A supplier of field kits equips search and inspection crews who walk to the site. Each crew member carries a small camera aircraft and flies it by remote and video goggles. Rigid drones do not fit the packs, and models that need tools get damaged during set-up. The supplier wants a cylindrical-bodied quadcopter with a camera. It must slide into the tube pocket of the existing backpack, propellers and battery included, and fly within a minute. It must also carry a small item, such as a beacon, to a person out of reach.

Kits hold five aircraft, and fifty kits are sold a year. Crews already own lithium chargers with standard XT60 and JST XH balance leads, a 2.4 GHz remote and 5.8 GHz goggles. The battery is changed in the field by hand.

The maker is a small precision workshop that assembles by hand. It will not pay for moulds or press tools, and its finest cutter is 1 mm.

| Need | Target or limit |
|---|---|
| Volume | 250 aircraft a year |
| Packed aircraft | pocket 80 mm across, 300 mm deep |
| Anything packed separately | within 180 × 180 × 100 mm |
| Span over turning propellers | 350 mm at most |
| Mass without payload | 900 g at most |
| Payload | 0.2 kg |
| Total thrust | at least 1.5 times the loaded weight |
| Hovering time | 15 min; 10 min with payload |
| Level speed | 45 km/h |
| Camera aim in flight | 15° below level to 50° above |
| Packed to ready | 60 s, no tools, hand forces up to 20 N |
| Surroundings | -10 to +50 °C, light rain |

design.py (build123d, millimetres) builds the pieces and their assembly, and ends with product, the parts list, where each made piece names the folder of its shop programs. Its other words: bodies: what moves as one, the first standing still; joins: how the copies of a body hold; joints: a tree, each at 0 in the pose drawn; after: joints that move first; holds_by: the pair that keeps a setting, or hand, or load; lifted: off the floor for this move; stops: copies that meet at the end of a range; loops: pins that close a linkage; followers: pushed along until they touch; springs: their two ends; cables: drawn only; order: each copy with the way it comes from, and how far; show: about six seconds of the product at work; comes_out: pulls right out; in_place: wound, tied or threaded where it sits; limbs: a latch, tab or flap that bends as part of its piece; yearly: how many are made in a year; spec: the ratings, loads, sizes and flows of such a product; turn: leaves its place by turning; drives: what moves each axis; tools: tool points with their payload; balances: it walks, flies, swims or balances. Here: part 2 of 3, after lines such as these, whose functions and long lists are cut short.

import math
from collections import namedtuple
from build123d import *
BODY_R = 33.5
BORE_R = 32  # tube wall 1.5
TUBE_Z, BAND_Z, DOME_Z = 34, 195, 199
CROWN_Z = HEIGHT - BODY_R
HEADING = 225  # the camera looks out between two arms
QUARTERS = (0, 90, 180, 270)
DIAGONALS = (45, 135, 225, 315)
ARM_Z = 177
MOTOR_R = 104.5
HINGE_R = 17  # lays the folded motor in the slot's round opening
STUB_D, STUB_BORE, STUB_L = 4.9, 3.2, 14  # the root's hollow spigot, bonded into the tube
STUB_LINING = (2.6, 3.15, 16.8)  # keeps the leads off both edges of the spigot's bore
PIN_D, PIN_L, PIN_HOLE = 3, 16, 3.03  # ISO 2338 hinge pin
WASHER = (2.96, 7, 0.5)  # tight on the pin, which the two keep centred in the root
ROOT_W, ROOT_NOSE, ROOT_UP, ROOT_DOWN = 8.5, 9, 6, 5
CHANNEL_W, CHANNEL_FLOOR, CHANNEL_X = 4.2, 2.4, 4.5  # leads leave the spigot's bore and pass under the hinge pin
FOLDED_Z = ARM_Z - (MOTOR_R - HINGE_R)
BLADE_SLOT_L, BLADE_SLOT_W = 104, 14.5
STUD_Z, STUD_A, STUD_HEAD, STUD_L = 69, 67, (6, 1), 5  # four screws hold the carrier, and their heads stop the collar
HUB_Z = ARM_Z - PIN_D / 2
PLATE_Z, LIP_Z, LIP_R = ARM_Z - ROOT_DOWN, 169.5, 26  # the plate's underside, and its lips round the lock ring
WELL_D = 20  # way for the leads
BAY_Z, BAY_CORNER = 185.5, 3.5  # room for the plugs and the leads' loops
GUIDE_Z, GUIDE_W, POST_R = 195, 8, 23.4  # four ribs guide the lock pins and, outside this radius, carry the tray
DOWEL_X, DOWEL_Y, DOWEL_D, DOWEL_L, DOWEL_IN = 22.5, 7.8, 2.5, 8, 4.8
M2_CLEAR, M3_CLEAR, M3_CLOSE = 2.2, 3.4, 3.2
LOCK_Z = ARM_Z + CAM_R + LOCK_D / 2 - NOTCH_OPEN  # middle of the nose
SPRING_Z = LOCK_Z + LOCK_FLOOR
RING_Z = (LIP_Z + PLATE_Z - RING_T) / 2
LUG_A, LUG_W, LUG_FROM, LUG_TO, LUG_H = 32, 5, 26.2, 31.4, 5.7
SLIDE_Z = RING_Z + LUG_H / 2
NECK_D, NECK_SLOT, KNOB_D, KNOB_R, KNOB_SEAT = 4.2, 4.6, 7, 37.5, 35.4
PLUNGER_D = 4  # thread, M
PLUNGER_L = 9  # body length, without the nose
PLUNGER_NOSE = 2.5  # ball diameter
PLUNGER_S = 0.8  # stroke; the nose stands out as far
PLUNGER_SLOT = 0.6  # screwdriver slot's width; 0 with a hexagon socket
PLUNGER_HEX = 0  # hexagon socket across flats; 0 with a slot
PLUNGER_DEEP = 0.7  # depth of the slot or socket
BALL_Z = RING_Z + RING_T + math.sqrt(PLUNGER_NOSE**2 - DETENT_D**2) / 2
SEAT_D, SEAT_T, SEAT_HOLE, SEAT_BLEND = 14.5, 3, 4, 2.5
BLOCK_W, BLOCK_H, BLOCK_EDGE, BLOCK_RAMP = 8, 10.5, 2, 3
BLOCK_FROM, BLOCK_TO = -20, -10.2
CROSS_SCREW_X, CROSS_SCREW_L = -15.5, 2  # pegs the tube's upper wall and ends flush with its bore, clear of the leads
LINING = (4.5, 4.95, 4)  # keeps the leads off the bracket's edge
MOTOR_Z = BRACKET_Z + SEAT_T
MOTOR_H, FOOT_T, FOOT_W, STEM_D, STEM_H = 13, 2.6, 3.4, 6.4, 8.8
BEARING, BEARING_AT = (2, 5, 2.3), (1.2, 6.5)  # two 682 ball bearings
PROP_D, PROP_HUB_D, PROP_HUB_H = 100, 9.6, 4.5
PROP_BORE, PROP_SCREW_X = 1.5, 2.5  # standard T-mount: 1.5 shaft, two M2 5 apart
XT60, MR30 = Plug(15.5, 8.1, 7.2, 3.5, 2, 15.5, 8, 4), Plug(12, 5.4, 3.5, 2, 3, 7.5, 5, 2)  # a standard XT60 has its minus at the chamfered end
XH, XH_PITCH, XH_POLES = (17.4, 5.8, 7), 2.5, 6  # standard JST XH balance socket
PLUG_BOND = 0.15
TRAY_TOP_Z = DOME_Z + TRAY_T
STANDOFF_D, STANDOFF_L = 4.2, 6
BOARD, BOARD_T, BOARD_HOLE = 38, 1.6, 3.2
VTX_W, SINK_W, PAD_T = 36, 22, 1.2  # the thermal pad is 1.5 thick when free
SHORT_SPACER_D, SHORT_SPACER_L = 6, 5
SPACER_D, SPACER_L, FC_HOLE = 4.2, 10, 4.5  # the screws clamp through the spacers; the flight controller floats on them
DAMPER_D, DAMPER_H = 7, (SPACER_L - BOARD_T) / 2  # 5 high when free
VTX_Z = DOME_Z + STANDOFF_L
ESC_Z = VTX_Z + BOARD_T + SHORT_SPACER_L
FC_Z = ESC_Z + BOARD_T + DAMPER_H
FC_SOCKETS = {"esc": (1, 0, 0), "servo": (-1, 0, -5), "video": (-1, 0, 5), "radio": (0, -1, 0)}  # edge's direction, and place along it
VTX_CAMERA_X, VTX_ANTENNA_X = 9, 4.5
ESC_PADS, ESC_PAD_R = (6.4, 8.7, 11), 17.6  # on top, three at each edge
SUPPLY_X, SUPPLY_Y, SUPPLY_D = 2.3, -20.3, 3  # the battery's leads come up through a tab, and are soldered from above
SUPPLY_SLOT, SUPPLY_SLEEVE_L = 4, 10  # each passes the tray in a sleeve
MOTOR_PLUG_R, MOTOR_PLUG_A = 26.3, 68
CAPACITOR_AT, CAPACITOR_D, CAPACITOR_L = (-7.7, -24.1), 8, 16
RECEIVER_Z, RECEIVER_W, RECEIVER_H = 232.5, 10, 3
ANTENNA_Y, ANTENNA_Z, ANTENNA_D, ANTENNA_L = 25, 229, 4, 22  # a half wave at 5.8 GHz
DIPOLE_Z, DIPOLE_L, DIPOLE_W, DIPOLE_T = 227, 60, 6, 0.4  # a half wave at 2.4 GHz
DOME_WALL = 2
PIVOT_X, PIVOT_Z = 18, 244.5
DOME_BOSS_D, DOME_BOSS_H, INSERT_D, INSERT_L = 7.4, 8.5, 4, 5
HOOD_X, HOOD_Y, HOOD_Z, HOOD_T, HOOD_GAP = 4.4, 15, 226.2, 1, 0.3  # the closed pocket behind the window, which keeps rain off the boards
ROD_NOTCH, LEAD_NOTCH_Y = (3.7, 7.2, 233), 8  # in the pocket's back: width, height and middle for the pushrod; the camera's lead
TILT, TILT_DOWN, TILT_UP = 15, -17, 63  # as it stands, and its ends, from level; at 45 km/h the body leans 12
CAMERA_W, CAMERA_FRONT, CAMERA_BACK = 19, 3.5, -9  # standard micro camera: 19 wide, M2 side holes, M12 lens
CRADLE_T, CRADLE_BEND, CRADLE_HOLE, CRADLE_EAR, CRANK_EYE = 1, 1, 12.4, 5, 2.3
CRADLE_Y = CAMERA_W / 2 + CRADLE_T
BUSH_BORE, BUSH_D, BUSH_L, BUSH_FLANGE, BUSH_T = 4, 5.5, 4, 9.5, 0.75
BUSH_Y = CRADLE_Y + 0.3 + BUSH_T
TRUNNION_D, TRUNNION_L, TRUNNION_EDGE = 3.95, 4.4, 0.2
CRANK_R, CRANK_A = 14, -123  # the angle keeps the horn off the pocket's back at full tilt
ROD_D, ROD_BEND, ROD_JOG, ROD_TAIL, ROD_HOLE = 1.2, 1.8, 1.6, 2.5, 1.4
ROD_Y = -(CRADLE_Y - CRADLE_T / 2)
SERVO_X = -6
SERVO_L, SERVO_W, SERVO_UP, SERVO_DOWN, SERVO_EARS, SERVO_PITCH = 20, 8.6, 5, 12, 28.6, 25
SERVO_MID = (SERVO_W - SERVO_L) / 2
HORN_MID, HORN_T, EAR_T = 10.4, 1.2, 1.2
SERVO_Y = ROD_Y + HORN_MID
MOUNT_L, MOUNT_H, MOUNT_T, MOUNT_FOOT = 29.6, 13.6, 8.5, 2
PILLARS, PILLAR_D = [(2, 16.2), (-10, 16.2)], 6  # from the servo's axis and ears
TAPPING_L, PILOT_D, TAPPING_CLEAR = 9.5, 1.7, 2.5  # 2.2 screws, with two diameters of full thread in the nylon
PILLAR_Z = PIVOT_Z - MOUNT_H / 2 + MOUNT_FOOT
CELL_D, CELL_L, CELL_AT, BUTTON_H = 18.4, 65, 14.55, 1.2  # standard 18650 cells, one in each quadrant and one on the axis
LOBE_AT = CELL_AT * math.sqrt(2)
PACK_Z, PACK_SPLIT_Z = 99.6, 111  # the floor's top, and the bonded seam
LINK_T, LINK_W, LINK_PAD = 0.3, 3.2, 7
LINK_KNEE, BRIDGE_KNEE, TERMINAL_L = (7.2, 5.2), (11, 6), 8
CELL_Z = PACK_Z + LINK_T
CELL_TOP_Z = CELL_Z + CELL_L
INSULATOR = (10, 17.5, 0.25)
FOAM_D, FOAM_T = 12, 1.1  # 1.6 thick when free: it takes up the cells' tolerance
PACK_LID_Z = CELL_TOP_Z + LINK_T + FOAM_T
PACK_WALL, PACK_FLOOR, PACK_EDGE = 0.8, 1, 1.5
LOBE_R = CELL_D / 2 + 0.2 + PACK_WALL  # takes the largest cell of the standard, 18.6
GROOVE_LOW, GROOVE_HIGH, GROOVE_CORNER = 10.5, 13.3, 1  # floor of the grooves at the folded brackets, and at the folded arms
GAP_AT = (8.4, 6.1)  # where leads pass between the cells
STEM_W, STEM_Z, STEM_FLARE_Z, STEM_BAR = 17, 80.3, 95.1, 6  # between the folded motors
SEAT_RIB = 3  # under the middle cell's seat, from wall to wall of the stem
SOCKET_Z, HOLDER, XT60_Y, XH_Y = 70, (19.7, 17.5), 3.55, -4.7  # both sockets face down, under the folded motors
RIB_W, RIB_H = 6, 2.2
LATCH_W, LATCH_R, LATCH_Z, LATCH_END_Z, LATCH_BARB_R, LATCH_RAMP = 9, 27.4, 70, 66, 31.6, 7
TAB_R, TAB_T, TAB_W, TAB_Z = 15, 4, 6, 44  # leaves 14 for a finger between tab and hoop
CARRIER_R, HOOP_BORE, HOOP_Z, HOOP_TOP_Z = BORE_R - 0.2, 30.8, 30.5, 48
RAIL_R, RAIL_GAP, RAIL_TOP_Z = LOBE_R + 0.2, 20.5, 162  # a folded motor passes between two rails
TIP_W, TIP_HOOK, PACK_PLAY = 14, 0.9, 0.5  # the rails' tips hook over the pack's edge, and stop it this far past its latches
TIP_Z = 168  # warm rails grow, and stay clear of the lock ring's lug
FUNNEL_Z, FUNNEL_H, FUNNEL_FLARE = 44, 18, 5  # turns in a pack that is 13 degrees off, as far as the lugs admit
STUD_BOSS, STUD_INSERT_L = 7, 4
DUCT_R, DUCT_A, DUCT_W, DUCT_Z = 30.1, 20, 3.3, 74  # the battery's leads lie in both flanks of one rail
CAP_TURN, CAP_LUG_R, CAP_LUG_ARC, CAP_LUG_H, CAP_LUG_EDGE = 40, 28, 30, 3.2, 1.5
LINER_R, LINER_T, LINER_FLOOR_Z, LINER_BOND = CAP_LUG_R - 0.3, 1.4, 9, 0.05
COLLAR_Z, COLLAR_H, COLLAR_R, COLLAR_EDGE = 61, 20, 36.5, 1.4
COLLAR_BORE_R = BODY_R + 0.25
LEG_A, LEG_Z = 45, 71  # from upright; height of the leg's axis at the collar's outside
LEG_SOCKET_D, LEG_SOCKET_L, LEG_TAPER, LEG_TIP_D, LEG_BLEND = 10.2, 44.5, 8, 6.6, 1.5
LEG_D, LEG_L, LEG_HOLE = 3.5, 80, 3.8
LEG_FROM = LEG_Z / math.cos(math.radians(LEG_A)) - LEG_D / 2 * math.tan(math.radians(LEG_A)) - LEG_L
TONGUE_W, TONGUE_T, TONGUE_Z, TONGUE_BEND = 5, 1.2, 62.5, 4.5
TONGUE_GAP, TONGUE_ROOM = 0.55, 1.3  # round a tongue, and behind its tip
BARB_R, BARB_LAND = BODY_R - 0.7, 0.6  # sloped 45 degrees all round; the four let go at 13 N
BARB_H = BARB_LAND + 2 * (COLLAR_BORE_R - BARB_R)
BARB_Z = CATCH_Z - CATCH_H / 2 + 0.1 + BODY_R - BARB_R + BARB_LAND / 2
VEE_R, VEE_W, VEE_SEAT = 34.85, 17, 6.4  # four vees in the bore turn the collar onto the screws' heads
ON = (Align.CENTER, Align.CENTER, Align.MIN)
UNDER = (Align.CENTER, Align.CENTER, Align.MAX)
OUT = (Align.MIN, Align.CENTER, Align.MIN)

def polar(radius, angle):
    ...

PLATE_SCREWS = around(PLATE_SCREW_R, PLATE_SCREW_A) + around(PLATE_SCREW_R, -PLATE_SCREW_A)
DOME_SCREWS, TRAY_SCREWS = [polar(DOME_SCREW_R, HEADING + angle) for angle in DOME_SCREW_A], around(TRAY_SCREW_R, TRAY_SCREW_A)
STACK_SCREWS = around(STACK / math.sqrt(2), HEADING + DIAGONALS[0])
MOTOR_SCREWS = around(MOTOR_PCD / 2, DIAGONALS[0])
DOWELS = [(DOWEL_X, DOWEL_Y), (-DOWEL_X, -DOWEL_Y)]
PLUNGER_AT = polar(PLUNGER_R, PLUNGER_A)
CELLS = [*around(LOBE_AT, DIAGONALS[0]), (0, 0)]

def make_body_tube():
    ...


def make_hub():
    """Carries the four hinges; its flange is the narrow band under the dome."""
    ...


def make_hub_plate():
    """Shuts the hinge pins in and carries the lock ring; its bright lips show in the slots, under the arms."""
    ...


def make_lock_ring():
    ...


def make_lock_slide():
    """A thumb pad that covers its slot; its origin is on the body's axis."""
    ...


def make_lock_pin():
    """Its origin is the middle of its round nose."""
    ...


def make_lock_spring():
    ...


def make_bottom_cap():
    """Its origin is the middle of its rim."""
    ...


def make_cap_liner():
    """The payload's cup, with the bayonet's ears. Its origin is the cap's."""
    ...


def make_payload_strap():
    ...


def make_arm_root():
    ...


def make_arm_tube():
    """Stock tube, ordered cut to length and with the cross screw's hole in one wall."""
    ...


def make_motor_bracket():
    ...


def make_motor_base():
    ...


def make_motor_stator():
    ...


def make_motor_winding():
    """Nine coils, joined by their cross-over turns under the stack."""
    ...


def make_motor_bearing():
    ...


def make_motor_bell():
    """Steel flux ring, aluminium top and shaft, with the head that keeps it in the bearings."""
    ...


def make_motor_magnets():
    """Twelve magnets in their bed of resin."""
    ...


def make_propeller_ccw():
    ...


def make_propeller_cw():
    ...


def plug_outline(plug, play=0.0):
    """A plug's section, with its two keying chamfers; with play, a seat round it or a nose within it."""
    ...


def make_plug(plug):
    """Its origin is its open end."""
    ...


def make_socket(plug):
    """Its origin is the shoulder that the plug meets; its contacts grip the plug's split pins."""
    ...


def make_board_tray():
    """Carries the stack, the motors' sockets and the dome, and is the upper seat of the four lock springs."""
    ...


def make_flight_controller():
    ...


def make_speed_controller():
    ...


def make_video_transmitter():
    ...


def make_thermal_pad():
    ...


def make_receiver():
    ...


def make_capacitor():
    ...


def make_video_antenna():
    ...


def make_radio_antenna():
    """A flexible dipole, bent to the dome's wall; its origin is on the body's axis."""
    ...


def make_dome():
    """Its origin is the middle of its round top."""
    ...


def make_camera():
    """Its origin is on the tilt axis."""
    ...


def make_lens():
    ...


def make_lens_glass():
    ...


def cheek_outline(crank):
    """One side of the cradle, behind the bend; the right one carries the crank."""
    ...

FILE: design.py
def make_camera_cradle():
    front, bend = CAMERA_FRONT + CRADLE_T, CAMERA_FRONT - CRADLE_BEND
    with BuildPart() as cradle:
        with BuildSketch():
            with Locations((front, 0)):
                RectangleRounded(20, 2 * CRADLE_Y, CRADLE_BEND + CRADLE_T, align=(Align.MAX, Align.CENTER))
            with Locations((CAMERA_FRONT, 0)):
                RectangleRounded(20, CAMERA_W, CRADLE_BEND, align=(Align.MAX, Align.CENTER), mode=Mode.SUBTRACT)
            with Locations((bend, 0)):
                Rectangle(30, 30, align=(Align.MAX, Align.CENTER), mode=Mode.SUBTRACT)
        extrude(amount=CAMERA_W / 2, both=True)
        extrude(Plane.XZ.offset(CAMERA_W / 2) * cheek_outline(crank=True), amount=CRADLE_T, dir=(0, -1, 0))
        extrude(Plane.XZ.offset(-CAMERA_W / 2) * cheek_outline(crank=False), amount=CRADLE_T, dir=(0, 1, 0))
        with Locations(Plane.YZ):
            Hole(CRADLE_HOLE / 2)
        with Locations(Plane.XZ):
            Hole(M2_CLEAR / 2)
    return cradle.part


def make_trunnion():
    with BuildPart() as trunnion:
        Cylinder(TRUNNION_D / 2, TRUNNION_L, align=ON)
        chamfer(trunnion.edges().filter_by(GeomType.CIRCLE), TRUNNION_EDGE)
        Hole(M2_CLEAR / 2)
    return trunnion.part


def make_pivot_bush():
    with BuildPart() as bush:
        Cylinder(BUSH_D / 2, BUSH_L - BUSH_T, align=UNDER)
        chamfer(bush.edges().sort_by(Axis.Z)[0], 0.3)
        Cylinder(BUSH_FLANGE / 2, BUSH_T, align=ON)
        Hole(BUSH_BORE / 2)
    return bush.part


def make_servo_case():
    """Its origin is on the output's axis, under the ears."""
    with BuildPart() as case:
        with Locations((SERVO_MID, 0, -SERVO_DOWN)):
            Box(SERVO_L, SERVO_W, SERVO_DOWN + SERVO_UP, align=ON)
        with Locations((SERVO_MID, 0)):
            Box(SERVO_EARS, SERVO_W, EAR_T, align=ON)
            with GridLocations(SERVO_PITCH, 0, 2, 1):
                Hole(2.3 / 2)
        with Locations((0, 0, SERVO_UP)):
            Cylinder(4, 2.5, align=ON)
            Cylinder(2, 2.5, align=ON, mode=Mode.SUBTRACT)
            with Locations((-5, 0)):
                Cylinder(2.2, 2, align=ON)
    return case.part


def make_servo_horn():
    """The output shaft with its horn and screw."""
    with BuildPart() as horn:
        with BuildSketch(Plane.XY.offset(HORN_MID - HORN_T / 2)):
            SlotCenterPoint((CRANK_R / 2, 0), (CRANK_R, 0), 3.6)
            with Locations((CRANK_R, 0)):
                Circle(ROD_HOLE / 2, mode=Mode.SUBTRACT)
        extrude(amount=HORN_T)
        with Locations((0, 0, HORN_MID + HORN_T / 2)):
            Cylinder(3, 3.2, align=UNDER)
            Cylinder(1.7, 0.8, align=ON)
        with Locations((0, 0, SERVO_UP + 0.05)):
            Cylinder(1.95, 4, align=ON)
    return horn.part


def make_servo_bracket():
    """In the servo's coordinates: a fork that takes the case with its lead on, a foot that is screwed up into the dome, and the back of the camera's pocket."""
    with BuildPart() as bracket:
        with Locations((SERVO_MID, 0)):
            Box(MOUNT_L, MOUNT_H, MOUNT_T, align=UNDER)
            fillet(bracket.edges().filter_by(Axis.Z), 2.5)
            with Locations((0, (MOUNT_H - SERVO_W - 0.5) / 2)):
                Box(SERVO_L + 0.5, MOUNT_H, MOUNT_T, align=UNDER, mode=Mode.SUBTRACT)
            with GridLocations(SERVO_PITCH, 0, 2, 1):
                Hole(PILOT_D / 2)
        (front, reach), (back, _) = PILLARS
        with BuildSketch(Plane.XZ.offset(MOUNT_H / 2)) as foot:
            with Locations(((front + back) / 2, 0)):
                Rectangle(front - back + PILLAR_D, reach + PILLAR_D / 2, align=(Align.CENTER, Align.MAX))
            fillet(foot.vertices().group_by(Axis.Y)[0], PILLAR_D / 2)
            with Locations(*[(x, -y) for x, y in PILLARS]):
                Circle(TAPPING_CLEAR / 2, mode=Mode.SUBTRACT)
        extrude(amount=-MOUNT_FOOT)
        with BuildSketch(Plane((HOOD_X - HOOD_GAP - SERVO_X, CROWN_Z - PIVOT_Z, SERVO_Y), x_dir=(0, 0, -1), z_dir=(1, 0, 0))):
            Circle(math.sqrt((BODY_R - DOME_WALL - HOOD_GAP) ** 2 - HOOD_X**2))
            with Locations((0, HOOD_Z - CROWN_Z)):
                Rectangle(2 * HOOD_Y, 2 * BODY_R, align=(Align.CENTER, Align.MIN), mode=Mode.INTERSECT)
            with Locations((-HOOD_Y, ROD_NOTCH[2] - CROWN_Z)):
                Rectangle(*ROD_NOTCH[:2], align=(Align.MIN, Align.CENTER), mode=Mode.SUBTRACT)
            with Locations((LEAD_NOTCH_Y, HOOD_Z - CROWN_Z)):
                SlotOverall(9, 2, rotation=90, mode=Mode.SUBTRACT)
        extrude(amount=-HOOD_T)
    return bracket.part


def make_pushrod():
    """A wire with a Z at each end; its origin is in the horn's hole."""
    span, half, tail = PIVOT_X - SERVO_X, ROD_JOG / 2 + ROD_BEND, ROD_BEND + ROD_TAIL
    with BuildPart() as rod:
        with BuildLine():
            FilletPolyline((-tail, half), (0, half), (0, -half), (span, -half), (span, half), (span + tail, half), radius=ROD_BEND)
        with BuildSketch(Plane((-tail, half, 0), z_dir=(1, 0, 0))):
            Circle(ROD_D / 2)
        sweep()
    return rod.part


# ======== Battery


def make_balance_socket():
    """Its origin is its open end."""
    length, width, height = XH
    with BuildPart() as socket:
        Box(length, width, height, align=ON)
        Box(length - 1.6, width - 1.6, height - 1.5, align=ON, mode=Mode.SUBTRACT)
        with Locations((0, 0, 1)), GridLocations(XH_PITCH, 0, XH_POLES, 1):
            Box(0.64, 0.64, height - 1, align=ON)
    return socket.part


def make_cell():
    with BuildPart() as cell:
        Cylinder(CELL_D / 2, CELL_L - BUTTON_H, align=ON)
        chamfer(cell.edges().filter_by(GeomType.CIRCLE), 0.4)
        Cylinder(3.3, CELL_L, align=ON)
    return cell.part


def make_foam_pad():
    with BuildPart() as pad:
        Cylinder(FOAM_D / 2, FOAM_T, align=ON)
    return pad.part


def strap_outline(points, pads, width=LINK_W):
    """A strap through these points, with a pad on each cell."""
    with BuildSketch() as strap:
        for a, b in zip(points, points[1:]):
            SlotCenterPoint(((a[0] + b[0]) / 2, (a[1] + b[1]) / 2), b, width)
        with Locations(*pads):
            Circle(LINK_PAD / 2)
    return strap.sketch


def link_outline(knee=LINK_KNEE, width=LINK_W):
    """Joins two neighbouring cells, round the inside of the arm's groove."""
    (x, y), ends = knee, [(CELL_AT, -CELL_AT), (CELL_AT, CELL_AT)]
    return strap_outline([ends[0], (x, -y), (x, y), ends[1]], ends, width)


def bridge_outline():
    """The link on top, which also keeps clear of the middle cell's bare end."""
    return link_outline(BRIDGE_KNEE, LINK_W - 0.4)


def tie_outline():
    """Joins the middle cell to an outer one."""
    ends = [(0, 0), (LOBE_AT, 0)]
    return strap_outline(ends, ends)


def terminal_outline():
    """Its lead is soldered on before it is welded to the cell."""
    return strap_outline([(0, 0), (TERMINAL_L, 0)], [(0, 0)])


def make_cell_link():
    with BuildPart() as link:
        extrude(link_outline(), amount=LINK_T)
    return link.part


def make_cell_bridge():
    with BuildPart() as bridge:
        extrude(bridge_outline(), amount=LINK_T)
    return bridge.part


def make_cell_tie():
    with BuildPart() as tie:
        extrude(tie_outline(), amount=LINK_T)
    return tie.part


def make_cell_terminal():
    with BuildPart() as terminal:
        extrude(terminal_outline(), amount=LINK_T)
    return terminal.part


def pack_outline(groove, inset=0.0):
    """Four lobes round a core, with a groove between each two for a folded arm; with an inset, the room inside."""
    with BuildSketch() as plan:
        Rectangle(2 * CELL_AT, 2 * CELL_AT)
        with PolarLocations(groove - inset, 4):
            RectangleRounded(BORE_R, 2 * (CELL_AT - LOBE_R + inset), GROOVE_CORNER + inset, align=(Align.MIN, Align.CENTER), mode=Mode.SUBTRACT)
        with Locations(*CELLS[:4]):
            Circle(LOBE_R - inset)
    return plan.sketch


def make_pack_top():
    """The case's upper shell, with a lead-in round its lid. Its origin is on the seam."""
    lid = PACK_LID_Z - PACK_SPLIT_Z
    with BuildPart() as top:
        extrude(pack_outline(GROOVE_HIGH), amount=lid + PACK_FLOOR)
        chamfer(top.edges().group_by(Axis.Z)[-1], PACK_EDGE)
        extrude(pack_outline(GROOVE_HIGH, PACK_WALL), amount=lid, mode=Mode.SUBTRACT)
        chamfer(top.edges().filter_by_position(Axis.Z, lid - 0.01, lid + 0.01), PACK_FLOOR)
    return top.part


def make_pack_base():
    """The case's lower shell, a hollow stem with both sockets, and two latch legs, whose tabs are pinched together to pull the pack. Its origin is on the floor's top."""
    seam, stem, flare, socket = (z - PACK_Z for z in (PACK_SPLIT_Z, STEM_Z, STEM_FLARE_Z, SOCKET_Z))
    catch, end, tab = (z - PACK_Z for z in (LATCH_Z, LATCH_END_Z, TAB_Z))
    knee, back = end - (LATCH_R - TAB_R), LATCH_R + 2.2
    holder = Plane.XY.rotated((0, 0, DIAGONALS[0]))
    with BuildPart() as base:
        extrude(Plane.XY.offset(-PACK_FLOOR) * pack_outline(GROOVE_LOW), amount=seam + PACK_FLOOR)
        extrude(Plane.XY.offset(seam) * pack_outline(GROOVE_HIGH), amount=-PACK_WALL)
        extrude(pack_outline(GROOVE_LOW, PACK_WALL), amount=seam, mode=Mode.SUBTRACT)
        # latch legs, on a rib under the floor
        with Locations(holder.offset(-PACK_FLOOR)):
            Box(2 * LATCH_R + 2, RIB_W, RIB_H, align=UNDER)
        for angle in DIAGONALS[::2]:
            with BuildSketch(Plane.XY.rotated((0, 0, angle)).offset(-PACK_FLOOR)):
                with Locations((LOBE_AT, 0)):
                    Circle(LOBE_R - 0.1)
                with Locations((LATCH_R, 0)):
                    Rectangle(LOBE_R, LATCH_W, align=(Align.MIN, Align.CENTER), mode=Mode.INTERSECT)
            extrude(amount=end + PACK_FLOOR)
            with BuildSketch(Plane.XZ.rotated((0, 0, angle))):
                Polygon((LATCH_R + 1, catch), (LATCH_BARB_R, catch), (LATCH_BARB_R, catch + 1), (LATCH_R + 1, catch + LATCH_RAMP), align=None)
            extrude(amount=LATCH_W / 2, both=True)
            with BuildSketch(Plane.XZ.rotated((0, 0, angle))):
                Polygon((TAB_R - TAB_T, tab), (TAB_R + 1.5, tab), (TAB_R + 1.5, tab + 1.5), (TAB_R, tab + 3), (TAB_R, knee - 2), (back, end), (back, end + TAB_T + 1),
                        (LATCH_R, end + TAB_T + 1), (LATCH_R, end + TAB_T - 0.5), (TAB_R - TAB_T, knee - 0.5), align=None)
            extrude(amount=TAB_W / 2, both=True)
        # the stem and the sockets' holder
        with Locations(holder.offset(socket)):
            Box(*HOLDER, stem + PACK_FLOOR - socket, align=ON)
        for inset, mode in ((0, Mode.ADD), (PACK_FLOOR, Mode.SUBTRACT)):
            for z, side in ((stem + inset, STEM_W), (flare, STEM_W), (-PACK_FLOOR, 2 * GROOVE_LOW)):
                with BuildSketch(Plane.XY.offset(z)):
                    Rectangle(side - 2 * inset, side - 2 * inset)
            loft(ruled=True, mode=mode)
        with GridLocations(GROOVE_LOW - PACK_FLOOR + STEM_BAR / 2, 0, 2, 1):
            Box(GROOVE_LOW - PACK_FLOOR - STEM_BAR / 2, STEM_W, PACK_FLOOR, align=UNDER, mode=Mode.SUBTRACT)  # for the leads, beside the middle cell's seat
        with BuildSketch(Plane.YZ):
            Polygon((-GROOVE_LOW, -PACK_FLOOR), (-STEM_W / 2, flare), (STEM_W / 2, flare), (GROOVE_LOW, -PACK_FLOOR), align=None)
        extrude(amount=SEAT_RIB / 2, both=True)
        with BuildSketch(Plane.XY.offset(stem + PACK_FLOOR)):
            Rectangle(STEM_W - 2 * PACK_FLOOR, STEM_W - 2 * PACK_FLOOR)
            Rectangle(*[size - 2 * PACK_FLOOR for size in HOLDER], rotation=DIAGONALS[0], mode=Mode.INTERSECT)
        extrude(amount=socket + XT60.grip + PACK_FLOOR - stem - PACK_FLOOR, mode=Mode.SUBTRACT)
        for play, depth in ((PLUG_BOND, XT60.grip), (-1.2, stem - socket)):
            with BuildSketch(holder.offset(socket)):
                with Locations(Location((0, XT60_Y), -90)):
                    add(plug_outline(XT60, play))
                with Locations((0, XH_Y)):
                    Rectangle(XH[0] + 2 * play, XH[1] + 2 * play)
            extrude(amount=depth, mode=Mode.SUBTRACT)
        Cylinder(LATCH_BARB_R, 2 * CELL_L, mode=Mode.INTERSECT)
    return base.part


def make_carrier():
    """Four rails that guide the pack, on a hoop with the lugs of the cap's bayonet. Its origin is the tube's lower end."""
    low, hoop, funnel, top, tip = (z - TUBE_Z for z in (HOOP_Z, HOOP_TOP_Z, FUNNEL_Z, RAIL_TOP_Z, TIP_Z))
    stop = PACK_LID_Z + PACK_FLOOR + PACK_PLAY - TUBE_Z
    with BuildPart() as carrier:
        # rails, flared below and hooked above
        with BuildSketch(Plane.XY.offset(funnel)):
            Circle(CARRIER_R)
            Circle(LOBE_AT, mode=Mode.SUBTRACT)
            for angle in QUARTERS[:2]:
                Rectangle(2 * BODY_R, RAIL_GAP, rotation=angle, mode=Mode.SUBTRACT)
        extrude(amount=top - funnel)
        with BuildSketch(Plane.XY.offset(top)):
            with PolarLocations(BORE_R, 4, DIAGONALS[0]):
                Rectangle(LOBE_R, TIP_W)
            Circle(CARRIER_R, mode=Mode.INTERSECT)
        extrude(amount=tip - top)
        with BuildSketch(Plane.XY.offset(STUD_Z - TUBE_Z)):
            with PolarLocations(BORE_R, 4, STUD_A):
                Rectangle(2 * STUD_INSERT_L + 2, STUD_BOSS)
            Circle(BORE_R, mode=Mode.INTERSECT)
        extrude(amount=STUD_BOSS / 2, both=True)
        with Locations(*CELLS[:4]):
            with Locations((0, 0, funnel)):
                Cone(RAIL_R + FUNNEL_FLARE, RAIL_R, FUNNEL_H, align=ON, mode=Mode.SUBTRACT)
                Cylinder(LOBE_R - TIP_HOOK, tip - funnel, align=ON, mode=Mode.SUBTRACT)
            with Locations((0, 0, stop)):
                Cone(RAIL_R, LOBE_R - PACK_EDGE, RAIL_R - LOBE_R + PACK_EDGE, align=UNDER, mode=Mode.SUBTRACT)
        # hoop and lugs
        with BuildSketch(Plane.XY.offset(low)):
            Circle(CARRIER_R)
            Circle(HOOP_BORE, mode=Mode.SUBTRACT)
        extrude(amount=funnel + FUNNEL_H - low)
        with Locations((0, 0, hoop)):
            for angle in QUARTERS[:2]:
                Box(2 * BODY_R, RAIL_GAP, FUNNEL_H, rotation=(0, 0, angle), align=ON, mode=Mode.SUBTRACT)
        for quarter in QUARTERS:
            with BuildSketch(Plane.XZ.rotated((0, 0, quarter - CAP_LUG_ARC / 2))):
                Polygon((CAP_LUG_R + CAP_LUG_EDGE, low), (HOOP_BORE + 0.5, low), (HOOP_BORE + 0.5, low + CAP_LUG_H), (CAP_LUG_R, low + CAP_LUG_H), (CAP_LUG_R, low + CAP_LUG_EDGE), align=None)
            revolve(axis=Axis.Z, revolution_arc=CAP_LUG_ARC)
        with Locations((0, 0, low)), Locations(*CELLS[:4]):
            Cylinder(RAIL_R, stop - (RAIL_R - LOBE_R + PACK_EDGE) - low, align=ON, mode=Mode.SUBTRACT)
        for side in (Plane.XZ, Plane.YZ):
            with BuildSketch(side):
                with Locations((0, FOLDED_Z - TUBE_Z)):
                    SlotOverall(BLADE_SLOT_L + 0.6, BLADE_SLOT_W + 0.6, rotation=90)
            extrude(amount=BODY_R, both=True, mode=Mode.SUBTRACT)
        # windows for the pack's latches, seats for the inserts, ducts for the leads
        with Locations((0, 0, LATCH_Z - TUBE_Z)), PolarLocations(CARRIER_R, 4, DIAGONALS[0]):
            Box(8, LATCH_W + 0.8, LATCH_RAMP, align=ON, mode=Mode.SUBTRACT)
        with Locations((0, 0, STUD_Z - TUBE_Z)), PolarLocations(BORE_R, 4, STUD_A):
            Cylinder(INSERT_D / 2, 2 * STUD_INSERT_L + 4, rotation=(0, 90, 0), mode=Mode.SUBTRACT)
        for side in (-1, 1):
            angle = DIAGONALS[1] + side * DUCT_A
            with Locations(Location((*polar(DUCT_R, angle), DUCT_Z - TUBE_Z), angle)):
                Cylinder(DUCT_W / 2, tip, align=ON, mode=Mode.SUBTRACT)
                Box(DUCT_W, DUCT_W, tip, align=OUT, mode=Mode.SUBTRACT)
                with Locations((-DUCT_W / 2, side * DUCT_W / 2)):
                    Box(3 * DUCT_W, 2 * DUCT_W, 4 * DUCT_W, align=ON, mode=Mode.SUBTRACT)
    return carrier.part


# ======== Landing gear

LEG_PLACE = Pos(COLLAR_R, 0, LEG_Z - COLLAR_Z) * Rot(0, 180 - LEG_A, 0)  # z runs down the leg, from the collar's outside


def make_collar():
    """Its origin is the middle of its underside; the leg sockets lie along x and y."""
    legs = [Rot(0, 0, quarter) * LEG_PLACE for quarter in QUARTERS]
    root, barb = TONGUE_Z - COLLAR_Z, BARB_Z - COLLAR_Z
    tip = barb + BARB_H / 2
    with BuildPart() as collar:
        Cylinder(COLLAR_R, COLLAR_H, align=ON)
        with Locations(*legs):
            with Locations((0, 0, -LEG_SOCKET_D)):
                Cylinder(LEG_SOCKET_D / 2, LEG_SOCKET_L - LEG_TAPER + LEG_SOCKET_D, align=ON)
            with Locations((0, 0, LEG_SOCKET_L)):
                Cone(LEG_SOCKET_D / 2, LEG_TIP_D / 2, LEG_TAPER, align=UNDER)
        with Locations((0, 0, COLLAR_H)):
            Cylinder(COLLAR_R, COLLAR_H, align=ON, mode=Mode.SUBTRACT)
        fillet(collar.edges().filter_by(GeomType.CIRCLE).filter_by(lambda e: abs(e.radius - COLLAR_R) < 0.01), COLLAR_EDGE)
        fillet(collar.edges().filter_by(GeomType.BSPLINE).filter_by(lambda e: abs(math.hypot((e @ 0.5).X, (e @ 0.5).Y) - COLLAR_R) < 0.01), LEG_BLEND)
        with Locations((0, 0, COLLAR_H)):
            CounterSinkHole(COLLAR_BORE_R, COLLAR_BORE_R + 0.5, 2 * COLLAR_H, 90)
        with Locations(*legs), Locations((0, 0, LEG_FROM)):
            Cylinder(LEG_HOLE / 2, LEG_L, align=ON, mode=Mode.SUBTRACT)
        # four tongues behind the sockets, free at their sides, back and top
        back = COLLAR_BORE_R + TONGUE_T
        for quarter in QUARTERS:
            with BuildSketch(Plane.XZ.rotated((0, 0, quarter))):
                Polygon((BORE_R, root), (back + TONGUE_GAP, root), (back + TONGUE_ROOM, tip + TONGUE_GAP), (BORE_R, tip + TONGUE_GAP), align=None)
            extrude(amount=TONGUE_W / 2 + TONGUE_GAP, both=True, mode=Mode.SUBTRACT)
        with Locations((0, 0, root)), PolarLocations(COLLAR_BORE_R, 4):
            Box(TONGUE_T, TONGUE_W, tip - root, align=OUT)
        for quarter in QUARTERS:
            with BuildSketch(Plane.YZ.rotated((0, 0, quarter)).offset(COLLAR_BORE_R)):
                with Locations((0, barb)):
                    Rectangle(TONGUE_W, BARB_H)
            extrude(amount=BARB_R - COLLAR_BORE_R, taper=45)
        with PolarLocations(0, 4, STUD_A - DIAGONALS[0]):
            add(collar_vee(), mode=Mode.SUBTRACT)
    return collar.part


def collar_vee():
    """Room for a screw's head in the collar's bore: wide at the top, and round where the head carries the aircraft."""
    seat = STUD_Z - STUD_HEAD[0] / 2 + VEE_SEAT / 2 - COLLAR_Z
    with BuildPart() as vee:
        with BuildSketch(Plane.YZ):
            Polygon((-VEE_SEAT / 2, seat), (VEE_SEAT / 2, seat), (VEE_W / 2, COLLAR_H), (-VEE_W / 2, COLLAR_H), align=None)
            with Locations((0, seat)):
                Circle(VEE_SEAT / 2)
        extrude(amount=COLLAR_R)
        Cylinder(VEE_R, COLLAR_H, align=ON, mode=Mode.INTERSECT)
    return vee.part


def make_leg_rod():
    with BuildPart() as rod:
        Cylinder(LEG_D / 2, LEG_L, align=ON)
    return rod.part


# ======== Standard parts


def make_cap_screw(d, length):
    """ISO 4762"""
    head, key = {2: (3.8, 1.5), 3: (5.5, 2.5)}[d]
    with BuildPart() as screw:
        Cylinder(head / 2, d, align=ON)
        chamfer(screw.edges().sort_by(Axis.Z)[-1], d / 12)
        Cylinder(d / 2, length, align=UNDER)
        with BuildSketch(Plane.XY.offset(d)):
            RegularPolygon(key / 2, 6, major_radius=False)
        extrude(amount=-0.55 * d, mode=Mode.SUBTRACT)
    return screw.part


def make_button_screw(length):
    """ISO 7380 M3"""
    with BuildPart() as screw:
        Cylinder(5.7 / 2, 1.65, align=ON)
        fillet(screw.edges().sort_by(Axis.Z)[-1], 1.35)
        Cylinder(3 / 2, length, align=UNDER)
        with BuildSketch(Plane.XY.offset(1.65)):
            RegularPolygon(1, 6, major_radius=False)
        extrude(amount=-1.1, mode=Mode.SUBTRACT)
    return screw.part


def make_flanged_screw(length):
    """ISO 7380-2 M3"""
    with BuildPart() as screw:
        Cylinder(5.2 / 2, 1.65, align=ON)
        fillet(screw.edges().sort_by(Axis.Z)[-1], 1)
        Cylinder(6.9 / 2, 0.6, align=ON)
        Cylinder(3 / 2, length, align=UNDER)
        with BuildSketch(Plane.XY.offset(1.65)):
            RegularPolygon(1, 6, major_radius=False)
        extrude(amount=-1.1, mode=Mode.SUBTRACT)
    return screw.part


def make_stop_screw():
    """M3 with an extra-low head"""
    head, height = STUD_HEAD
    with BuildPart() as screw:
        Cylinder(head / 2, height, align=ON)
        Cylinder(3 / 2, STUD_L, align=UNDER)
        with BuildSketch(Plane.XY.offset(height)):
            RegularPolygon(0.75, 6, major_radius=False)
        extrude(amount=-1.5, mode=Mode.SUBTRACT)
    return screw.part


def make_plunger_body():
    r = PLUNGER_NOSE / 2
    lip = 0.12 * r
    mouth = math.sqrt(r * r - max(0, r - PLUNGER_S - lip) ** 2) + 0.02
    with BuildPart() as body:
        with Locations((0, 0, -PLUNGER_L / 2)):
            Cylinder(PLUNGER_D / 2, PLUNGER_L)
        chamfer(body.edges().filter_by(GeomType.CIRCLE), 0.08 * PLUNGER_D)
        with Locations((0, 0, -lip / 2)):
            Cylinder(mouth, lip, mode=Mode.SUBTRACT)  # rolled in, keeps the ball
        with Locations((0, 0, -lip - 0.3 * PLUNGER_L)):
            Cylinder(r + 0.05, 0.6 * PLUNGER_L, mode=Mode.SUBTRACT)  # room for the spring
        if PLUNGER_SLOT:
            with Locations((0, 0, PLUNGER_DEEP / 2 - PLUNGER_L)):
                Box(2 * PLUNGER_D, PLUNGER_SLOT, PLUNGER_DEEP, mode=Mode.SUBTRACT)
        else:
            with BuildSketch(Plane.XY.offset(-PLUNGER_L)):
                RegularPolygon(PLUNGER_HEX / 2, 6, major_radius=False)
            extrude(amount=PLUNGER_DEEP, mode=Mode.SUBTRACT)
    return body.part


def make_plunger_ball():
    with BuildPart() as ball:
        with Locations((0, 0, PLUNGER_S - PLUNGER_NOSE / 2)):
            Sphere(PLUNGER_NOSE / 2)
    return ball.part


def make_tapping_screw(length):
    """Pan head, 2.2"""
    with BuildPart() as screw:
        Cylinder(4.2 / 2, 1.8, align=ON)
        fillet(screw.edges().sort_by(Axis.Z)[-1], 0.8)
        Cylinder(2.2 / 2, length, align=UNDER)
        chamfer(screw.edges().sort_by(Axis.Z)[0], 0.8)
    return screw.part


def make_dowel(d, length):
    """ISO 2338"""
    with BuildPart() as pin:
        Cylinder(d / 2, length, align=ON)
        chamfer(pin.edges().filter_by(GeomType.CIRCLE), d / 10)
    return pin.part


def make_sleeve(bore, outside, length, align=ON):
    """Washers, insulators, sleeves, dampers, spacers, standoffs and inserts"""
    with BuildPart() as sleeve:
        Cylinder(outside / 2, length, align=align)
        Hole(bore / 2)
    return sleeve.part


# ======== Places

FLIP = Rot(180, 0, 0)
HEAD = Rot(0, 0, HEADING)
ARMS = [Rot(0, 0, quarter) for quarter in QUARTERS]
HINGES = [arm * Pos(HINGE_R, 0, ARM_Z) for arm in ARMS]
MOTORS = [arm * Pos(MOTOR_R, 0, MOTOR_Z) for arm in ARMS]
CAMERA = HEAD * Pos(PIVOT_X, 0, PIVOT_Z) * Rot(0, -TILT, 0)
SIDES = [Rot(90, 0, 0), Rot(-90, 0, 0)]  # z points out to the right and to the left
SERVO = HEAD * Pos(SERVO_X, SERVO_Y, PIVOT_Z) * SIDES[0]
CRANK_X, CRANK_DROP = polar(CRANK_R, TILT + CRANK_A)
PUSHROD = HEAD * Pos(SERVO_X + CRANK_X, ROD_Y, PIVOT_Z + CRANK_DROP)
COLLAR = Location((0, 0, COLLAR_Z), DIAGONALS[0])
CORNERS = [Pos(*at) for at in STACK_SCREWS]
OUTWARD = Rot(0, 90, 0)  # z points along x
LOCK = Location((0, 0, SLIDE_Z), LUG_A)
STUDS = [arm * Location((0, 0, STUD_Z), STUD_A) * OUTWARD for arm in ARMS]
MOTOR_PLUGS = [arm * Rot(0, 0, MOTOR_PLUG_A) * Pos(MOTOR_PLUG_R, 0, DOME_Z) * FLIP for arm in ARMS]
HOLDER_PLACE = Location((0, 0, SOCKET_Z), DIAGONALS[0])
BATTERY_PLUG = HOLDER_PLACE * Location((0, XT60_Y), 90) * FLIP
# In series from plus to minus: the middle cell, then the outer ones in turn; 0 and 2 stand with their buttons up
CELL_PLACES = [Pos(*at, CELL_Z) if k in (0, 2) else Pos(*at, CELL_TOP_Z) * FLIP for k, at in enumerate(CELLS)]
MINUS = Location((*CELLS[3], CELL_TOP_Z), math.degrees(math.atan2(CELL_AT - GAP_AT[1], GAP_AT[0] - CELL_AT)))
PLUS = Location((0, 0, PACK_Z), 180)
RECEIVER = HEAD * Pos(HOOD_X - HOOD_GAP - HOOD_T, -0.5, RECEIVER_Z) * Rot(0, -90, 0)

if __name__ == "__main__":
    root, arm_tube, bracket = make_arm_root(), make_arm_tube(), make_motor_bracket()
    motor_base, stator, winding, bearing = make_motor_base(), make_motor_stator(), make_motor_winding(), make_motor_bearing()
    bell, magnets, ccw, cw = make_motor_bell(), make_motor_magnets(), make_propeller_ccw(), make_propeller_cw()

    hinge_pin, washer, lock_pin, lock_spring = make_dowel(PIN_D, PIN_L), make_sleeve(*WASHER), make_lock_pin(), make_lock_spring()
    motor_screw, prop_screw, cross_screw, pivot_screw = (make_cap_screw(2, length) for length in (5, 8, CROSS_SCREW_L, 8))
    plate_screw, dome_screw, stop_screw, dowel = make_flanged_screw(12), make_cap_screw(3, 8), make_stop_screw(), make_dowel(DOWEL_D, DOWEL_L)
    tray_screw, stack_screw, tapping_screw = make_button_screw(6), make_flanged_screw(25), make_tapping_screw(TAPPING_L)
    standoff, damper = make_sleeve(3, STANDOFF_D, STANDOFF_L), make_sleeve(SPACER_D, DAMPER_D, DAMPER_H)
    insert, carrier_insert = make_sleeve(3, INSERT_D, INSERT_L, UNDER), make_sleeve(3, INSERT_D, STUD_INSERT_L, UNDER)
    spacer, short_spacer = make_sleeve(BOARD_HOLE, SPACER_D, SPACER_L), make_sleeve(BOARD_HOLE, SHORT_SPACER_D, SHORT_SPACER_L)
    bush, trunnion, leg_rod = make_pivot_bush(), make_trunnion(), make_leg_rod()
    motor_plug, motor_socket = make_plug(MR30), make_socket(MR30)
    lining, stub_lining = make_sleeve(*LINING, UNDER), make_sleeve(*STUB_LINING, UNDER)
    supply_sleeve = make_sleeve(SUPPLY_D, SUPPLY_SLOT - 0.05, SUPPLY_SLEEVE_L, Align.CENTER)
    cell, insulator, foam_pad, link, terminal = make_cell(), make_sleeve(*INSULATOR), make_foam_pad(), make_cell_link(), make_cell_terminal()

    assembly = Compound(children=[
        Pos(0, 0, TUBE_Z) * make_body_tube(),  # Body tube-1
        Pos(0, 0, HUB_Z) * make_hub(),  # Hub-1
        Pos(0, 0, LIP_Z) * make_hub_plate(),  # Hub plate-1
        *[Pos(*at, HUB_Z + DOWEL_IN - DOWEL_L) * dowel for at in DOWELS],  # Dowel
        *[Pos(*at, LIP_Z) * FLIP * plate_screw for at in PLATE_SCREWS],  # Plate screw
        Location((0, 0, RING_Z), LUG_A) * make_lock_ring(),  # Lock ring-1
        Pos(0, 0, LIP_Z) * FLIP * make_flanged_screw(6),  # Ring screw-1
        LOCK * make_lock_slide(),  # Lock slide-1
        LOCK * OUTWARD * Pos(0, 0, KNOB_SEAT) * make_cap_screw(2, 8),  # Slide screw-1
        Pos(*PLUNGER_AT, PLATE_Z) * FLIP * make_plunger_body(),  # Plunger body-1
        Pos(*PLUNGER_AT, BALL_Z + PLUNGER_S - PLUNGER_NOSE / 2) * FLIP * make_plunger_ball(),  # Plunger ball-1
        *[arm * Pos(HINGE_R, 0, LOCK_Z) * lock_pin for arm in ARMS],  # Lock pin
        *[arm * Pos(HINGE_R, 0, SPRING_Z) * lock_spring for arm in ARMS],  # Lock spring
        *[hinge * SIDES[0] * Pos(0, 0, -PIN_L / 2) * hinge_pin for hinge in HINGES],  # Hinge pin
        *[hinge * side * Pos(0, 0, ROOT_W / 2 + 0.04) * washer for hinge in HINGES for side in SIDES],  # Hinge washer
        *[hinge * root for hinge in HINGES],  # Arm root
        *[hinge * Pos(ROOT_NOSE + STUB_L, 0, 0) * OUTWARD * stub_lining for hinge in HINGES],  # Root bush
        *[hinge * arm_tube for hinge in HINGES],  # Arm tube
        *[motor * Pos(0, 0, -SEAT_T) * bracket for motor in MOTORS],  # Motor bracket
        *[motor * Pos(CROSS_SCREW_X, 0, BLOCK_H - SEAT_T) * cross_screw for motor in MOTORS],  # Cross screw
        *[motor * Pos(BLOCK_TO, 0, ARM_Z - MOTOR_Z) * OUTWARD * lining for motor in MOTORS],  # Lead bush
        *[motor * Pos(*at, -SEAT_T) * FLIP * motor_screw for motor in MOTORS for at in MOTOR_SCREWS],  # Motor screw
        *[motor * motor_base for motor in MOTORS],  # Motor base
        *[motor * stator for motor in MOTORS],  # Motor stator
        *[motor * winding for motor in MOTORS],  # Motor winding
        *[motor * Pos(0, 0, z) * bearing for motor in MOTORS for z in BEARING_AT],  # Motor bearing
        *[motor * bell for motor in MOTORS],  # Motor bell
        *[motor * magnets for motor in MOTORS],  # Motor magnets
        *[motor * Pos(0, 0, MOTOR_H) * ccw for motor in MOTORS[::2]],  # Propeller CCW
        *[motor * Pos(0, 0, MOTOR_H) * cw for motor in MOTORS[1::2]],  # Propeller CW
        *[motor * Pos(x, 0, MOTOR_H + PROP_HUB_H) * prop_screw for motor in MOTORS for x in (-PROP_SCREW_X, PROP_SCREW_X)],  # Propeller screw
        Pos(0, 0, DOME_Z) * make_board_tray(),  # Board tray-1
        *[Pos(*at, TRAY_TOP_Z) * tray_screw for at in TRAY_SCREWS],  # Tray screw
        *[place * motor_socket for place in MOTOR_PLUGS],  # Motor socket
        *[HEAD * Pos(x, SUPPLY_Y, DOME_Z) * supply_sleeve for x in (-SUPPLY_X, SUPPLY_X)],  # Supply sleeve
        *[place * motor_plug for place in MOTOR_PLUGS],  # Motor plug
        *[corner * Pos(0, 0, DOME_Z) * standoff for corner in CORNERS],  # Standoff
        HEAD * Pos(0, 0, TRAY_TOP_Z) * make_thermal_pad(),  # Thermal pad-1
        HEAD * Pos(0, 0, VTX_Z) * make_video_transmitter(),  # Video transmitter-1
        HEAD * Pos(0, 0, ESC_Z) * make_speed_controller(),  # Speed controller-1
        HEAD * Pos(0, 0, FC_Z) * make_flight_controller(),  # Flight controller-1
        *[corner * Pos(0, 0, VTX_Z + BOARD_T) * short_spacer for corner in CORNERS],  # Short spacer
        *[corner * Pos(0, 0, ESC_Z + BOARD_T) * spacer for corner in CORNERS],  # Spacer
        *[corner * Pos(0, 0, z + BOARD_T) * damper for z in (ESC_Z, FC_Z) for corner in CORNERS],  # Damper
        *[corner * Pos(0, 0, ESC_Z + BOARD_T + SPACER_L) * stack_screw for corner in CORNERS],  # Stack screw
        HEAD * Pos(*CAPACITOR_AT, TRAY_TOP_Z) * make_capacitor(),  # Capacitor-1
        RECEIVER * make_receiver(),  # Receiver-1
        HEAD * Pos(0, ANTENNA_Y, ANTENNA_Z) * make_video_antenna(),  # Video antenna-1
        HEAD * Pos(0, 0, DIPOLE_Z) * make_radio_antenna(),  # Radio antenna-1
        HEAD * Pos(0, 0, CROWN_Z) * make_dome(),  # Dome-1
        *[Pos(*at, TRAY_TOP_Z) * FLIP * insert for at in DOME_SCREWS],  # Insert
        *[Pos(*at, DOME_Z) * FLIP * dome_screw for at in DOME_SCREWS],  # Dome screw
        CAMERA * make_camera(),  # Camera-1
        CAMERA * make_lens(),  # Lens-1
        CAMERA * make_lens_glass(),  # Lens glass-1
        CAMERA * make_camera_cradle(),  # Camera cradle-1
        *[CAMERA * side * Pos(0, 0, BUSH_Y) * FLIP * bush for side in SIDES],  # Pivot bush
        *[CAMERA * side * Pos(0, 0, CRADLE_Y) * trunnion for side in SIDES],  # Trunnion
        *[CAMERA * side * Pos(0, 0, CRADLE_Y + TRUNNION_L) * pivot_screw for side in SIDES],  # Pivot screw
        SERVO * make_servo_case(),  # Servo case-1
        SERVO * Rot(0, 0, TILT + CRANK_A) * make_servo_horn(),  # Servo horn-1
        SERVO * make_servo_bracket(),  # Servo bracket-1
        *[SERVO * Pos(SERVO_MID + side * SERVO_PITCH / 2, 0, EAR_T) * tapping_screw for side in (-1, 1)],  # Servo screw
        *[HEAD * Pos(SERVO_X + x, SERVO_Y + y, PILLAR_Z - MOUNT_FOOT) * FLIP * tapping_screw for x, y in PILLARS],  # Bracket screw
        PUSHROD * make_pushrod(),  # Pushrod-1
        Pos(0, 0, TUBE_Z) * make_carrier(),  # Carrier-1
        *[stud * Pos(0, 0, BORE_R - 0.1) * carrier_insert for stud in STUDS],  # Carrier insert
        *[stud * Pos(0, 0, BODY_R) * stop_screw for stud in STUDS],  # Stop screw
        BATTERY_PLUG * make_plug(XT60),  # Battery plug-1
        BATTERY_PLUG * make_socket(XT60),  # Battery socket-1
        HOLDER_PLACE * Pos(0, XH_Y, XT60.grip - XH[2]) * make_balance_socket(),  # Balance socket-1
        Pos(0, 0, PACK_SPLIT_Z) * make_pack_top(),  # Pack top-1
        Pos(0, 0, PACK_Z) * make_pack_base(),  # Pack base-1
        *[place * cell for place in CELL_PLACES],  # Cell
        *[place * Pos(0, 0, CELL_L - BUTTON_H) * insulator for place in CELL_PLACES],  # Insulator
        *[Pos(*at, PACK_LID_Z - FOAM_T) * foam_pad for at in CELLS],  # Foam pad
        *[Location((0, 0, PACK_Z), angle) * link for angle in QUARTERS[1::2]],  # Cell link
        Location((0, 0, CELL_TOP_Z), 180) * make_cell_bridge(),  # Cell bridge-1
        Location((0, 0, CELL_TOP_Z), DIAGONALS[0]) * make_cell_tie(),  # Cell tie-1
        *[place * terminal for place in (MINUS, PLUS)],  # Cell terminal
        Pos(0, 0, TUBE_Z) * make_bottom_cap(),  # Bottom cap-1
        Pos(0, 0, TUBE_Z) * make_cap_liner(),  # Cap liner-1
        Pos(0, 0, LINER_FLOOR_Z + LINER_T / 2) * make_payload_strap(),  # Payload strap-1
        COLLAR * make_collar(),  # Collar-1
        *[COLLAR * arm * LEG_PLACE * Pos(0, 0, LEG_FROM) * leg_rod for arm in ARMS],  # Leg rod
    ])


# ======== Wiring


def spot(place, point=(0, 0, 0)):
    return [round(v, 3) for v in (place * Pos(*point)).position]


def heading(place, direction):
    return [round(v, 4) for v in ((place * Pos(*direction)).position - place.position).normalized()]


def via(body, place, point, direction):
    return [body, spot(place, point), heading(place, direction)]


def cable(d, colour, *through):
    return {"d": d, "finish": f"{colour} rubber", "through": list(through)}


WORLD, UP, DOWN = Location(), (0, 0, 1), (0, 0, -1)


def fixed(d, colour, place, *way):
    """A cable along points and directions in one frame of the body."""
    return cable(d, colour, *[via("body", place, *step) for step in way])


def motor_lead(k, phase):
    """Under the bell, along the floor of the tube, through the root and under the hinge pin, up the hub's well and in a loop to its plug."""
    arm, inward, side = f"arm {k + 1}", (-1, 0, 0), (phase - 1) * 1.1
    bundle = ((-0.55, -0.4), (0, 0.55), (0.55, -0.4))[phase]
    loop = [(radius, angle + (phase - 1) * fan, z) for radius, angle, fan, z in ((11.5, 42, 11, 195.5), (15.5, 62, 5, 191), (21, 66, 6, 186.2))]
    return cable(1.1, "black",
                 via(arm, MOTORS[k], (-4.4, side, 1.5), inward),
                 via(arm, MOTORS[k], (BLOCK_TO, side, 1.7), inward),
                 via(arm, HINGES[k], (50, side, -1.3), inward),
                 via(arm, HINGES[k], (ROOT_NOSE + STUB_L + 2, *bundle), inward),
                 via(arm, HINGES[k], (CHANNEL_X + CHANNEL_W / 2, *bundle), inward),
                 via(arm, HINGES[k], (1.6, side, -3.4), (-1, 0, -0.1)),
                 via("body", ARMS[k], (HINGE_R - 4, side, PLATE_Z + 1.4), inward),
                 via("body", ARMS[k], (WELL_D / 2 - 1.6, side, ARM_Z + 1), UP),
                 via("body", ARMS[k], (WELL_D / 2 - 1.6, side, BAY_Z + 3), UP),
                 *[via("body", ARMS[k], (*polar(radius, angle), z), way) for (radius, angle, z), way in zip(loop, ((*polar(1, 85), 0), DOWN, (*polar(1, 68), 0)))],
                 via("body", MOTOR_PLUGS[k], (0, (1 - phase) * MR30.pitch, MR30.body + MR30.cup), DOWN))


def pigtail(k, phase):
    """From a motor's socket to its pads on top of the speed controller."""
    edge = ARMS[k] * Rot(0, 0, DIAGONALS[0])
    return cable(1.1, "black", via("body", MOTOR_PLUGS[k], (0, (1 - phase) * MR30.pitch, -MR30.grip - MR30.cup), DOWN),
                 via("body", edge, (BOARD / 2 + 0.5, ESC_PADS[phase], ESC_TOP_Z + 0.75), (-1, 0, 0)), via("body", edge, (ESC_PAD_R, ESC_PADS[phase], ESC_TOP_Z + 0.7), (-1, 0, 0)))


def battery_lead(side, colour):
    """From the speed controller's tab through the hub and down a duct, then in a loose loop to the plug, which pulls out of the tube's end and aside for the pack."""
    rail, cup, loop_z = Rot(0, 0, DIAGONALS[1]), XT60.body + XT60.cup, TAB_Z - 4
    duct_x, duct_y = polar(DUCT_R, side * DUCT_A)
    return cable(SUPPLY_D, colour,
                 via("body", HEAD, (side * SUPPLY_X, SUPPLY_Y, ESC_Z), DOWN),
                 via("body", HEAD, (side * SUPPLY_X, SUPPLY_Y, GUIDE_Z), DOWN),
                 *[via("body", rail, *step) for step in (
                     ((23.5, side * 4.6, ARM_Z + 4), (0.4, side * 0.25, -1)), ((27.5, side * 9, LIP_Z - 0.5), (0.25, side * 0.2, -1)), ((duct_x, duct_y, RAIL_TOP_Z - 1), DOWN),
                     ((duct_x, duct_y, DUCT_Z + 4 * DUCT_W), DOWN), ((22.8, side * 12, DUCT_Z - 0.5), (-0.3, 0, -1)), ((22.5, side * 12, TAB_Z + 8), DOWN),
                     ((14, side * 20, loop_z), (-1, side * 0.8, 0)), ((-2, side * 24, loop_z), (-1, 0, 0)), ((-7, side * 5, loop_z), (1, -side * 0.5, 0)))],
                 via("body", BATTERY_PLUG, (0, -side * XT60.pitch / 2, cup), DOWN))


def balance_lead(pole, *way):
    """From a node of the pack, down the stem to its pin; pole 0 is the pack's minus."""
    along = (XH_POLES - 1) * XH_PITCH / 2 - pole * XH_PITCH
    return cable(0.8, "white", *[via("body", WORLD, *step) for step in way], via("body", HOLDER_PLACE, (0.8 * along, XH_Y + 0.8, STEM_Z + 2 - SOCKET_Z), DOWN),
                 via("body", HOLDER_PLACE, (along, XH_Y, XT60.grip), DOWN))


def ribbon(name, colours, *way):
    """The cores from one of the flight controller's sockets, side by side at its pitch of 1, along points and directions in the dome's frame; None is an empty way."""
    x, y, along = FC_SOCKETS[name]
    way = [((x * BOARD / 2 + abs(y) * along, y * BOARD / 2 + abs(x) * along, FC_Z + BOARD_T + 1.3), (x, y, 0)), *way]
    places = [HEAD * Pos(-y * across, x * across) for across in (k - (len(colours) - 1) / 2 for k in range(len(colours)))]
    return [fixed(0.8, colour, place, *way) for colour, place in zip(colours, places) if colour]


# Rails: VBAT 18 V, 54 Wh, straight from the five cells through the XT60 plug: 10 A hovering, 14 A with the payload, 34 A at full thrust,
#   44 A with all four motors at their peak; the cells bear 36 A, and 56 A for a minute. The flight controller reads VBAT and the current,
#   holds the sum to 36 A by the throttles, and lands at 15 V. As in any flight pack, nothing in the discharge path can cut out;
#   the charger watches and balances each cell through the six-pole socket.
#   Both leads in the pack are 16 AWG: plus in silicone, 3 across; minus, which passes between the cells, in thin-wall PTFE for 200 C, 2 across.
#   5 V 2 A from the flight controller's step-down converter; 3.3 V 0.3 A from its regulator, which USB can also feed.
# Motors 1 to 4: one 30 A channel of the speed controller each, by three 24 AWG PTFE leads in the arm and an MR30 plug under the tray;
#   a bead of silicone holds them in the bracket's bush. Back-EMF timing, no encoder or brake.
# Speed controller: VBAT by two 16 AWG leads, with the capacitor across them; VBAT, current and four throttles by the 8-way ribbon.
# Tilt servo: 5 V and its pulse by a 3-way ribbon. Receiver: 5 V and a serial line, by a 5-way plug with one way empty.
# Video transmitter: VBAT and a serial line, by a 4-way plug. No two plugs on the flight controller are alike; its USB lines pass a TVS array.
# Camera: supply and signal by one lead to the video transmitter. Gyro and barometer are on the flight controller.
# The leads into the dome, and those under the tray, have loops, so that each lifts far enough to unplug them.
# Stop: the remote's disarm switch or a lost link stops all four channels. With the cap off, pulling the XT60 plug cuts every rail, arms open or folded.
VTX_TOP_Z, ESC_TOP_Z, FC_TOP_Z = (z + BOARD_T for z in (VTX_Z, ESC_Z, FC_Z))
GAP_X, GAP_Y = GAP_AT
MINUS_CUP, PLUS_CUP = (spot(BATTERY_PLUG, (0, side * XT60.pitch / 2, -XT60.grip - XT60.cup)) for side in (-1, 1))
CABLES = [
    *[lead(k, phase) for lead in (motor_lead, pigtail) for k in range(4) for phase in range(3)],
    battery_lead(-1, "red"),
    battery_lead(1, "black"),
    fixed(3, "red", WORLD, (spot(PLUS, (TERMINAL_L - 2, 0, 0)), DOWN), (PLUS_CUP, DOWN)),
    fixed(2, "black", WORLD, ((GAP_X, -GAP_Y, CELL_TOP_Z), DOWN), ((GAP_X, -GAP_Y, PACK_Z), DOWN), ((4.5, -3.5, STEM_FLARE_Z - 1.5), (-0.8, 0.5, -1)), (MINUS_CUP, DOWN)),
    balance_lead(0, (MINUS_CUP, (0.5, 0, 1)), ((0, 0, STEM_Z + 7), (1, 0, 0))),
    balance_lead(1, ((4.4, -LINK_KNEE[0], PACK_Z), DOWN), ((6.4, -5.8, STEM_FLARE_Z - 5), DOWN)),
    balance_lead(2, ((-BRIDGE_KNEE[0], -3, CELL_TOP_Z), DOWN), ((-BRIDGE_KNEE[0], -3, PACK_SPLIT_Z + 12), DOWN), ((-GAP_X, -GAP_Y, PACK_SPLIT_Z), DOWN), ((-GAP_X, -GAP_Y, PACK_Z), DOWN),
                 ((-3, -3.5, STEM_FLARE_Z - 4), (1, 0.2, -0.6))),
    balance_lead(3, ((4.4, LINK_KNEE[0], PACK_Z), DOWN), ((1, -2, STEM_FLARE_Z - 9), (0, -0.6, -1))),
    balance_lead(4, ((GAP_X - 0.4, GAP_Y + 0.4, CELL_TOP_Z), DOWN), ((GAP_X, GAP_Y, PACK_Z), DOWN), ((2, -2, STEM_FLARE_Z - 1), (-0.5, -1, -0.6))),
    balance_lead(5, (spot(PLUS, (TERMINAL_L + 0.6, 0, 0)), DOWN), ((-5.5, -3, STEM_FLARE_Z - 2.5), (0.4, -0.5, -1))),
    *[fixed(0.6, colour, HEAD, ((CAPACITOR_AT[0] + side * 1.2, CAPACITOR_AT[1] - side * 1.2, TRAY_TOP_Z + CAPACITOR_L), UP),
            ((side * 2.3 - 3.2, SUPPLY_Y - 2.4 - side, TRAY_TOP_Z + CAPACITOR_L + 1.6), (1, 0.3, -0.3)), ((side * SUPPLY_X, SUPPLY_Y - 0.8, ESC_TOP_Z), DOWN))
      for side, colour in ((-1, "red"), (1, "black"))],
    *ribbon("esc", ["red", "black", "yellow", "green", *["white"] * 4], ((BOARD / 2 + 2.7, 0, FC_Z), DOWN), ((BOARD / 2, 0, ESC_TOP_Z + 1.3), (-1, 0, 0))),
    *ribbon("video", ["red", "black", "yellow", "white"], ((-BOARD / 2 - 4, FC_SOCKETS["video"][2], ESC_TOP_Z), DOWN),
            ((-VTX_W / 2, FC_SOCKETS["video"][2], VTX_TOP_Z + 1.3), (1, 0, 0))),
    *ribbon("servo", ["orange", "red", "brown"], ((-23, -5, FC_TOP_Z + 5), UP), ((-18, -4.5, FC_TOP_Z + 9), (1, 0.2, 0)), ((-5, 5, FC_TOP_Z + 11), (0, 0.6, 1)),
            ((-14, 9, FC_TOP_Z + 15), (-1, 0.2, 0)), ((-26, 11, PIVOT_Z - 5), UP), ((SERVO_X + SERVO_MID - SERVO_L / 2, SERVO_Y + SERVO_DOWN - 1.6, PIVOT_Z - 1), (1, 0, 0))),
    *ribbon("radio", ["red", "black", "yellow", "white", None], ((0.5, -24, FC_TOP_Z + 8), UP), ((0.5, -23, PIVOT_Z - 2), UP), ((0.5, -19.5, PIVOT_Z + 1.5), (0, 1, 0)),
            ((0.5, -16, PIVOT_Z - 2), DOWN), ((0.5, -16, FC_TOP_Z + 9), DOWN), ((1, -9, FC_TOP_Z + 4.5), (0, 1, 0)), ((1.6, -3, RECEIVER_Z - RECEIVER_W / 2), UP)),
    cable(1.1, "grey", via("body", RECEIVER, (1.5, -1.5, RECEIVER_H), UP), via("body", HEAD, (DOME_WALL + DIPOLE_T - BODY_R, 0, DIPOLE_Z + DIPOLE_W / 2), (-1, 0, 0))),
    fixed(1.1, "grey", HEAD, ((VTX_ANTENNA_X, VTX_W / 2 - 0.3, VTX_TOP_Z + 0.9), (0, 1, 0)), ((6, 22, ESC_Z + 1), UP), ((6, 23, ANTENNA_Z), UP), ((10.5, 23, ANTENNA_Z + 4.5), (1, 0, 0)),
          ((15, 23, ANTENNA_Z), DOWN), ((7, 27, FC_TOP_Z), (-1, 0, 0)), ((0, ANTENNA_Y, ANTENNA_Z), UP)),
    cable(1.2, "black", via("camera", CAMERA, (-6, 5, -CAMERA_W / 2), DOWN), *[via("body", HEAD, *step) for step in (
        ((HOOD_X + 2, LEAD_NOTCH_Y, HOOD_Z + 3.2), (-1, 0, 0)), ((HOOD_X - 3, LEAD_NOTCH_Y, HOOD_Z + 3.2), (-1, 0, 0)), ((-5, 13, HOOD_Z + 1), (-0.5, 1, -0.2)),
        ((-2, 21, FC_TOP_Z + 5), (1, 0, -0.4)), ((8, 21.5, FC_Z + 1), (0.4, 0.2, -1)), ((VTX_CAMERA_X, 23.5, VTX_TOP_Z + 6), DOWN), ((VTX_CAMERA_X, VTX_W / 2, VTX_TOP_Z + 0.9), (0, -1, 0)))]),
]
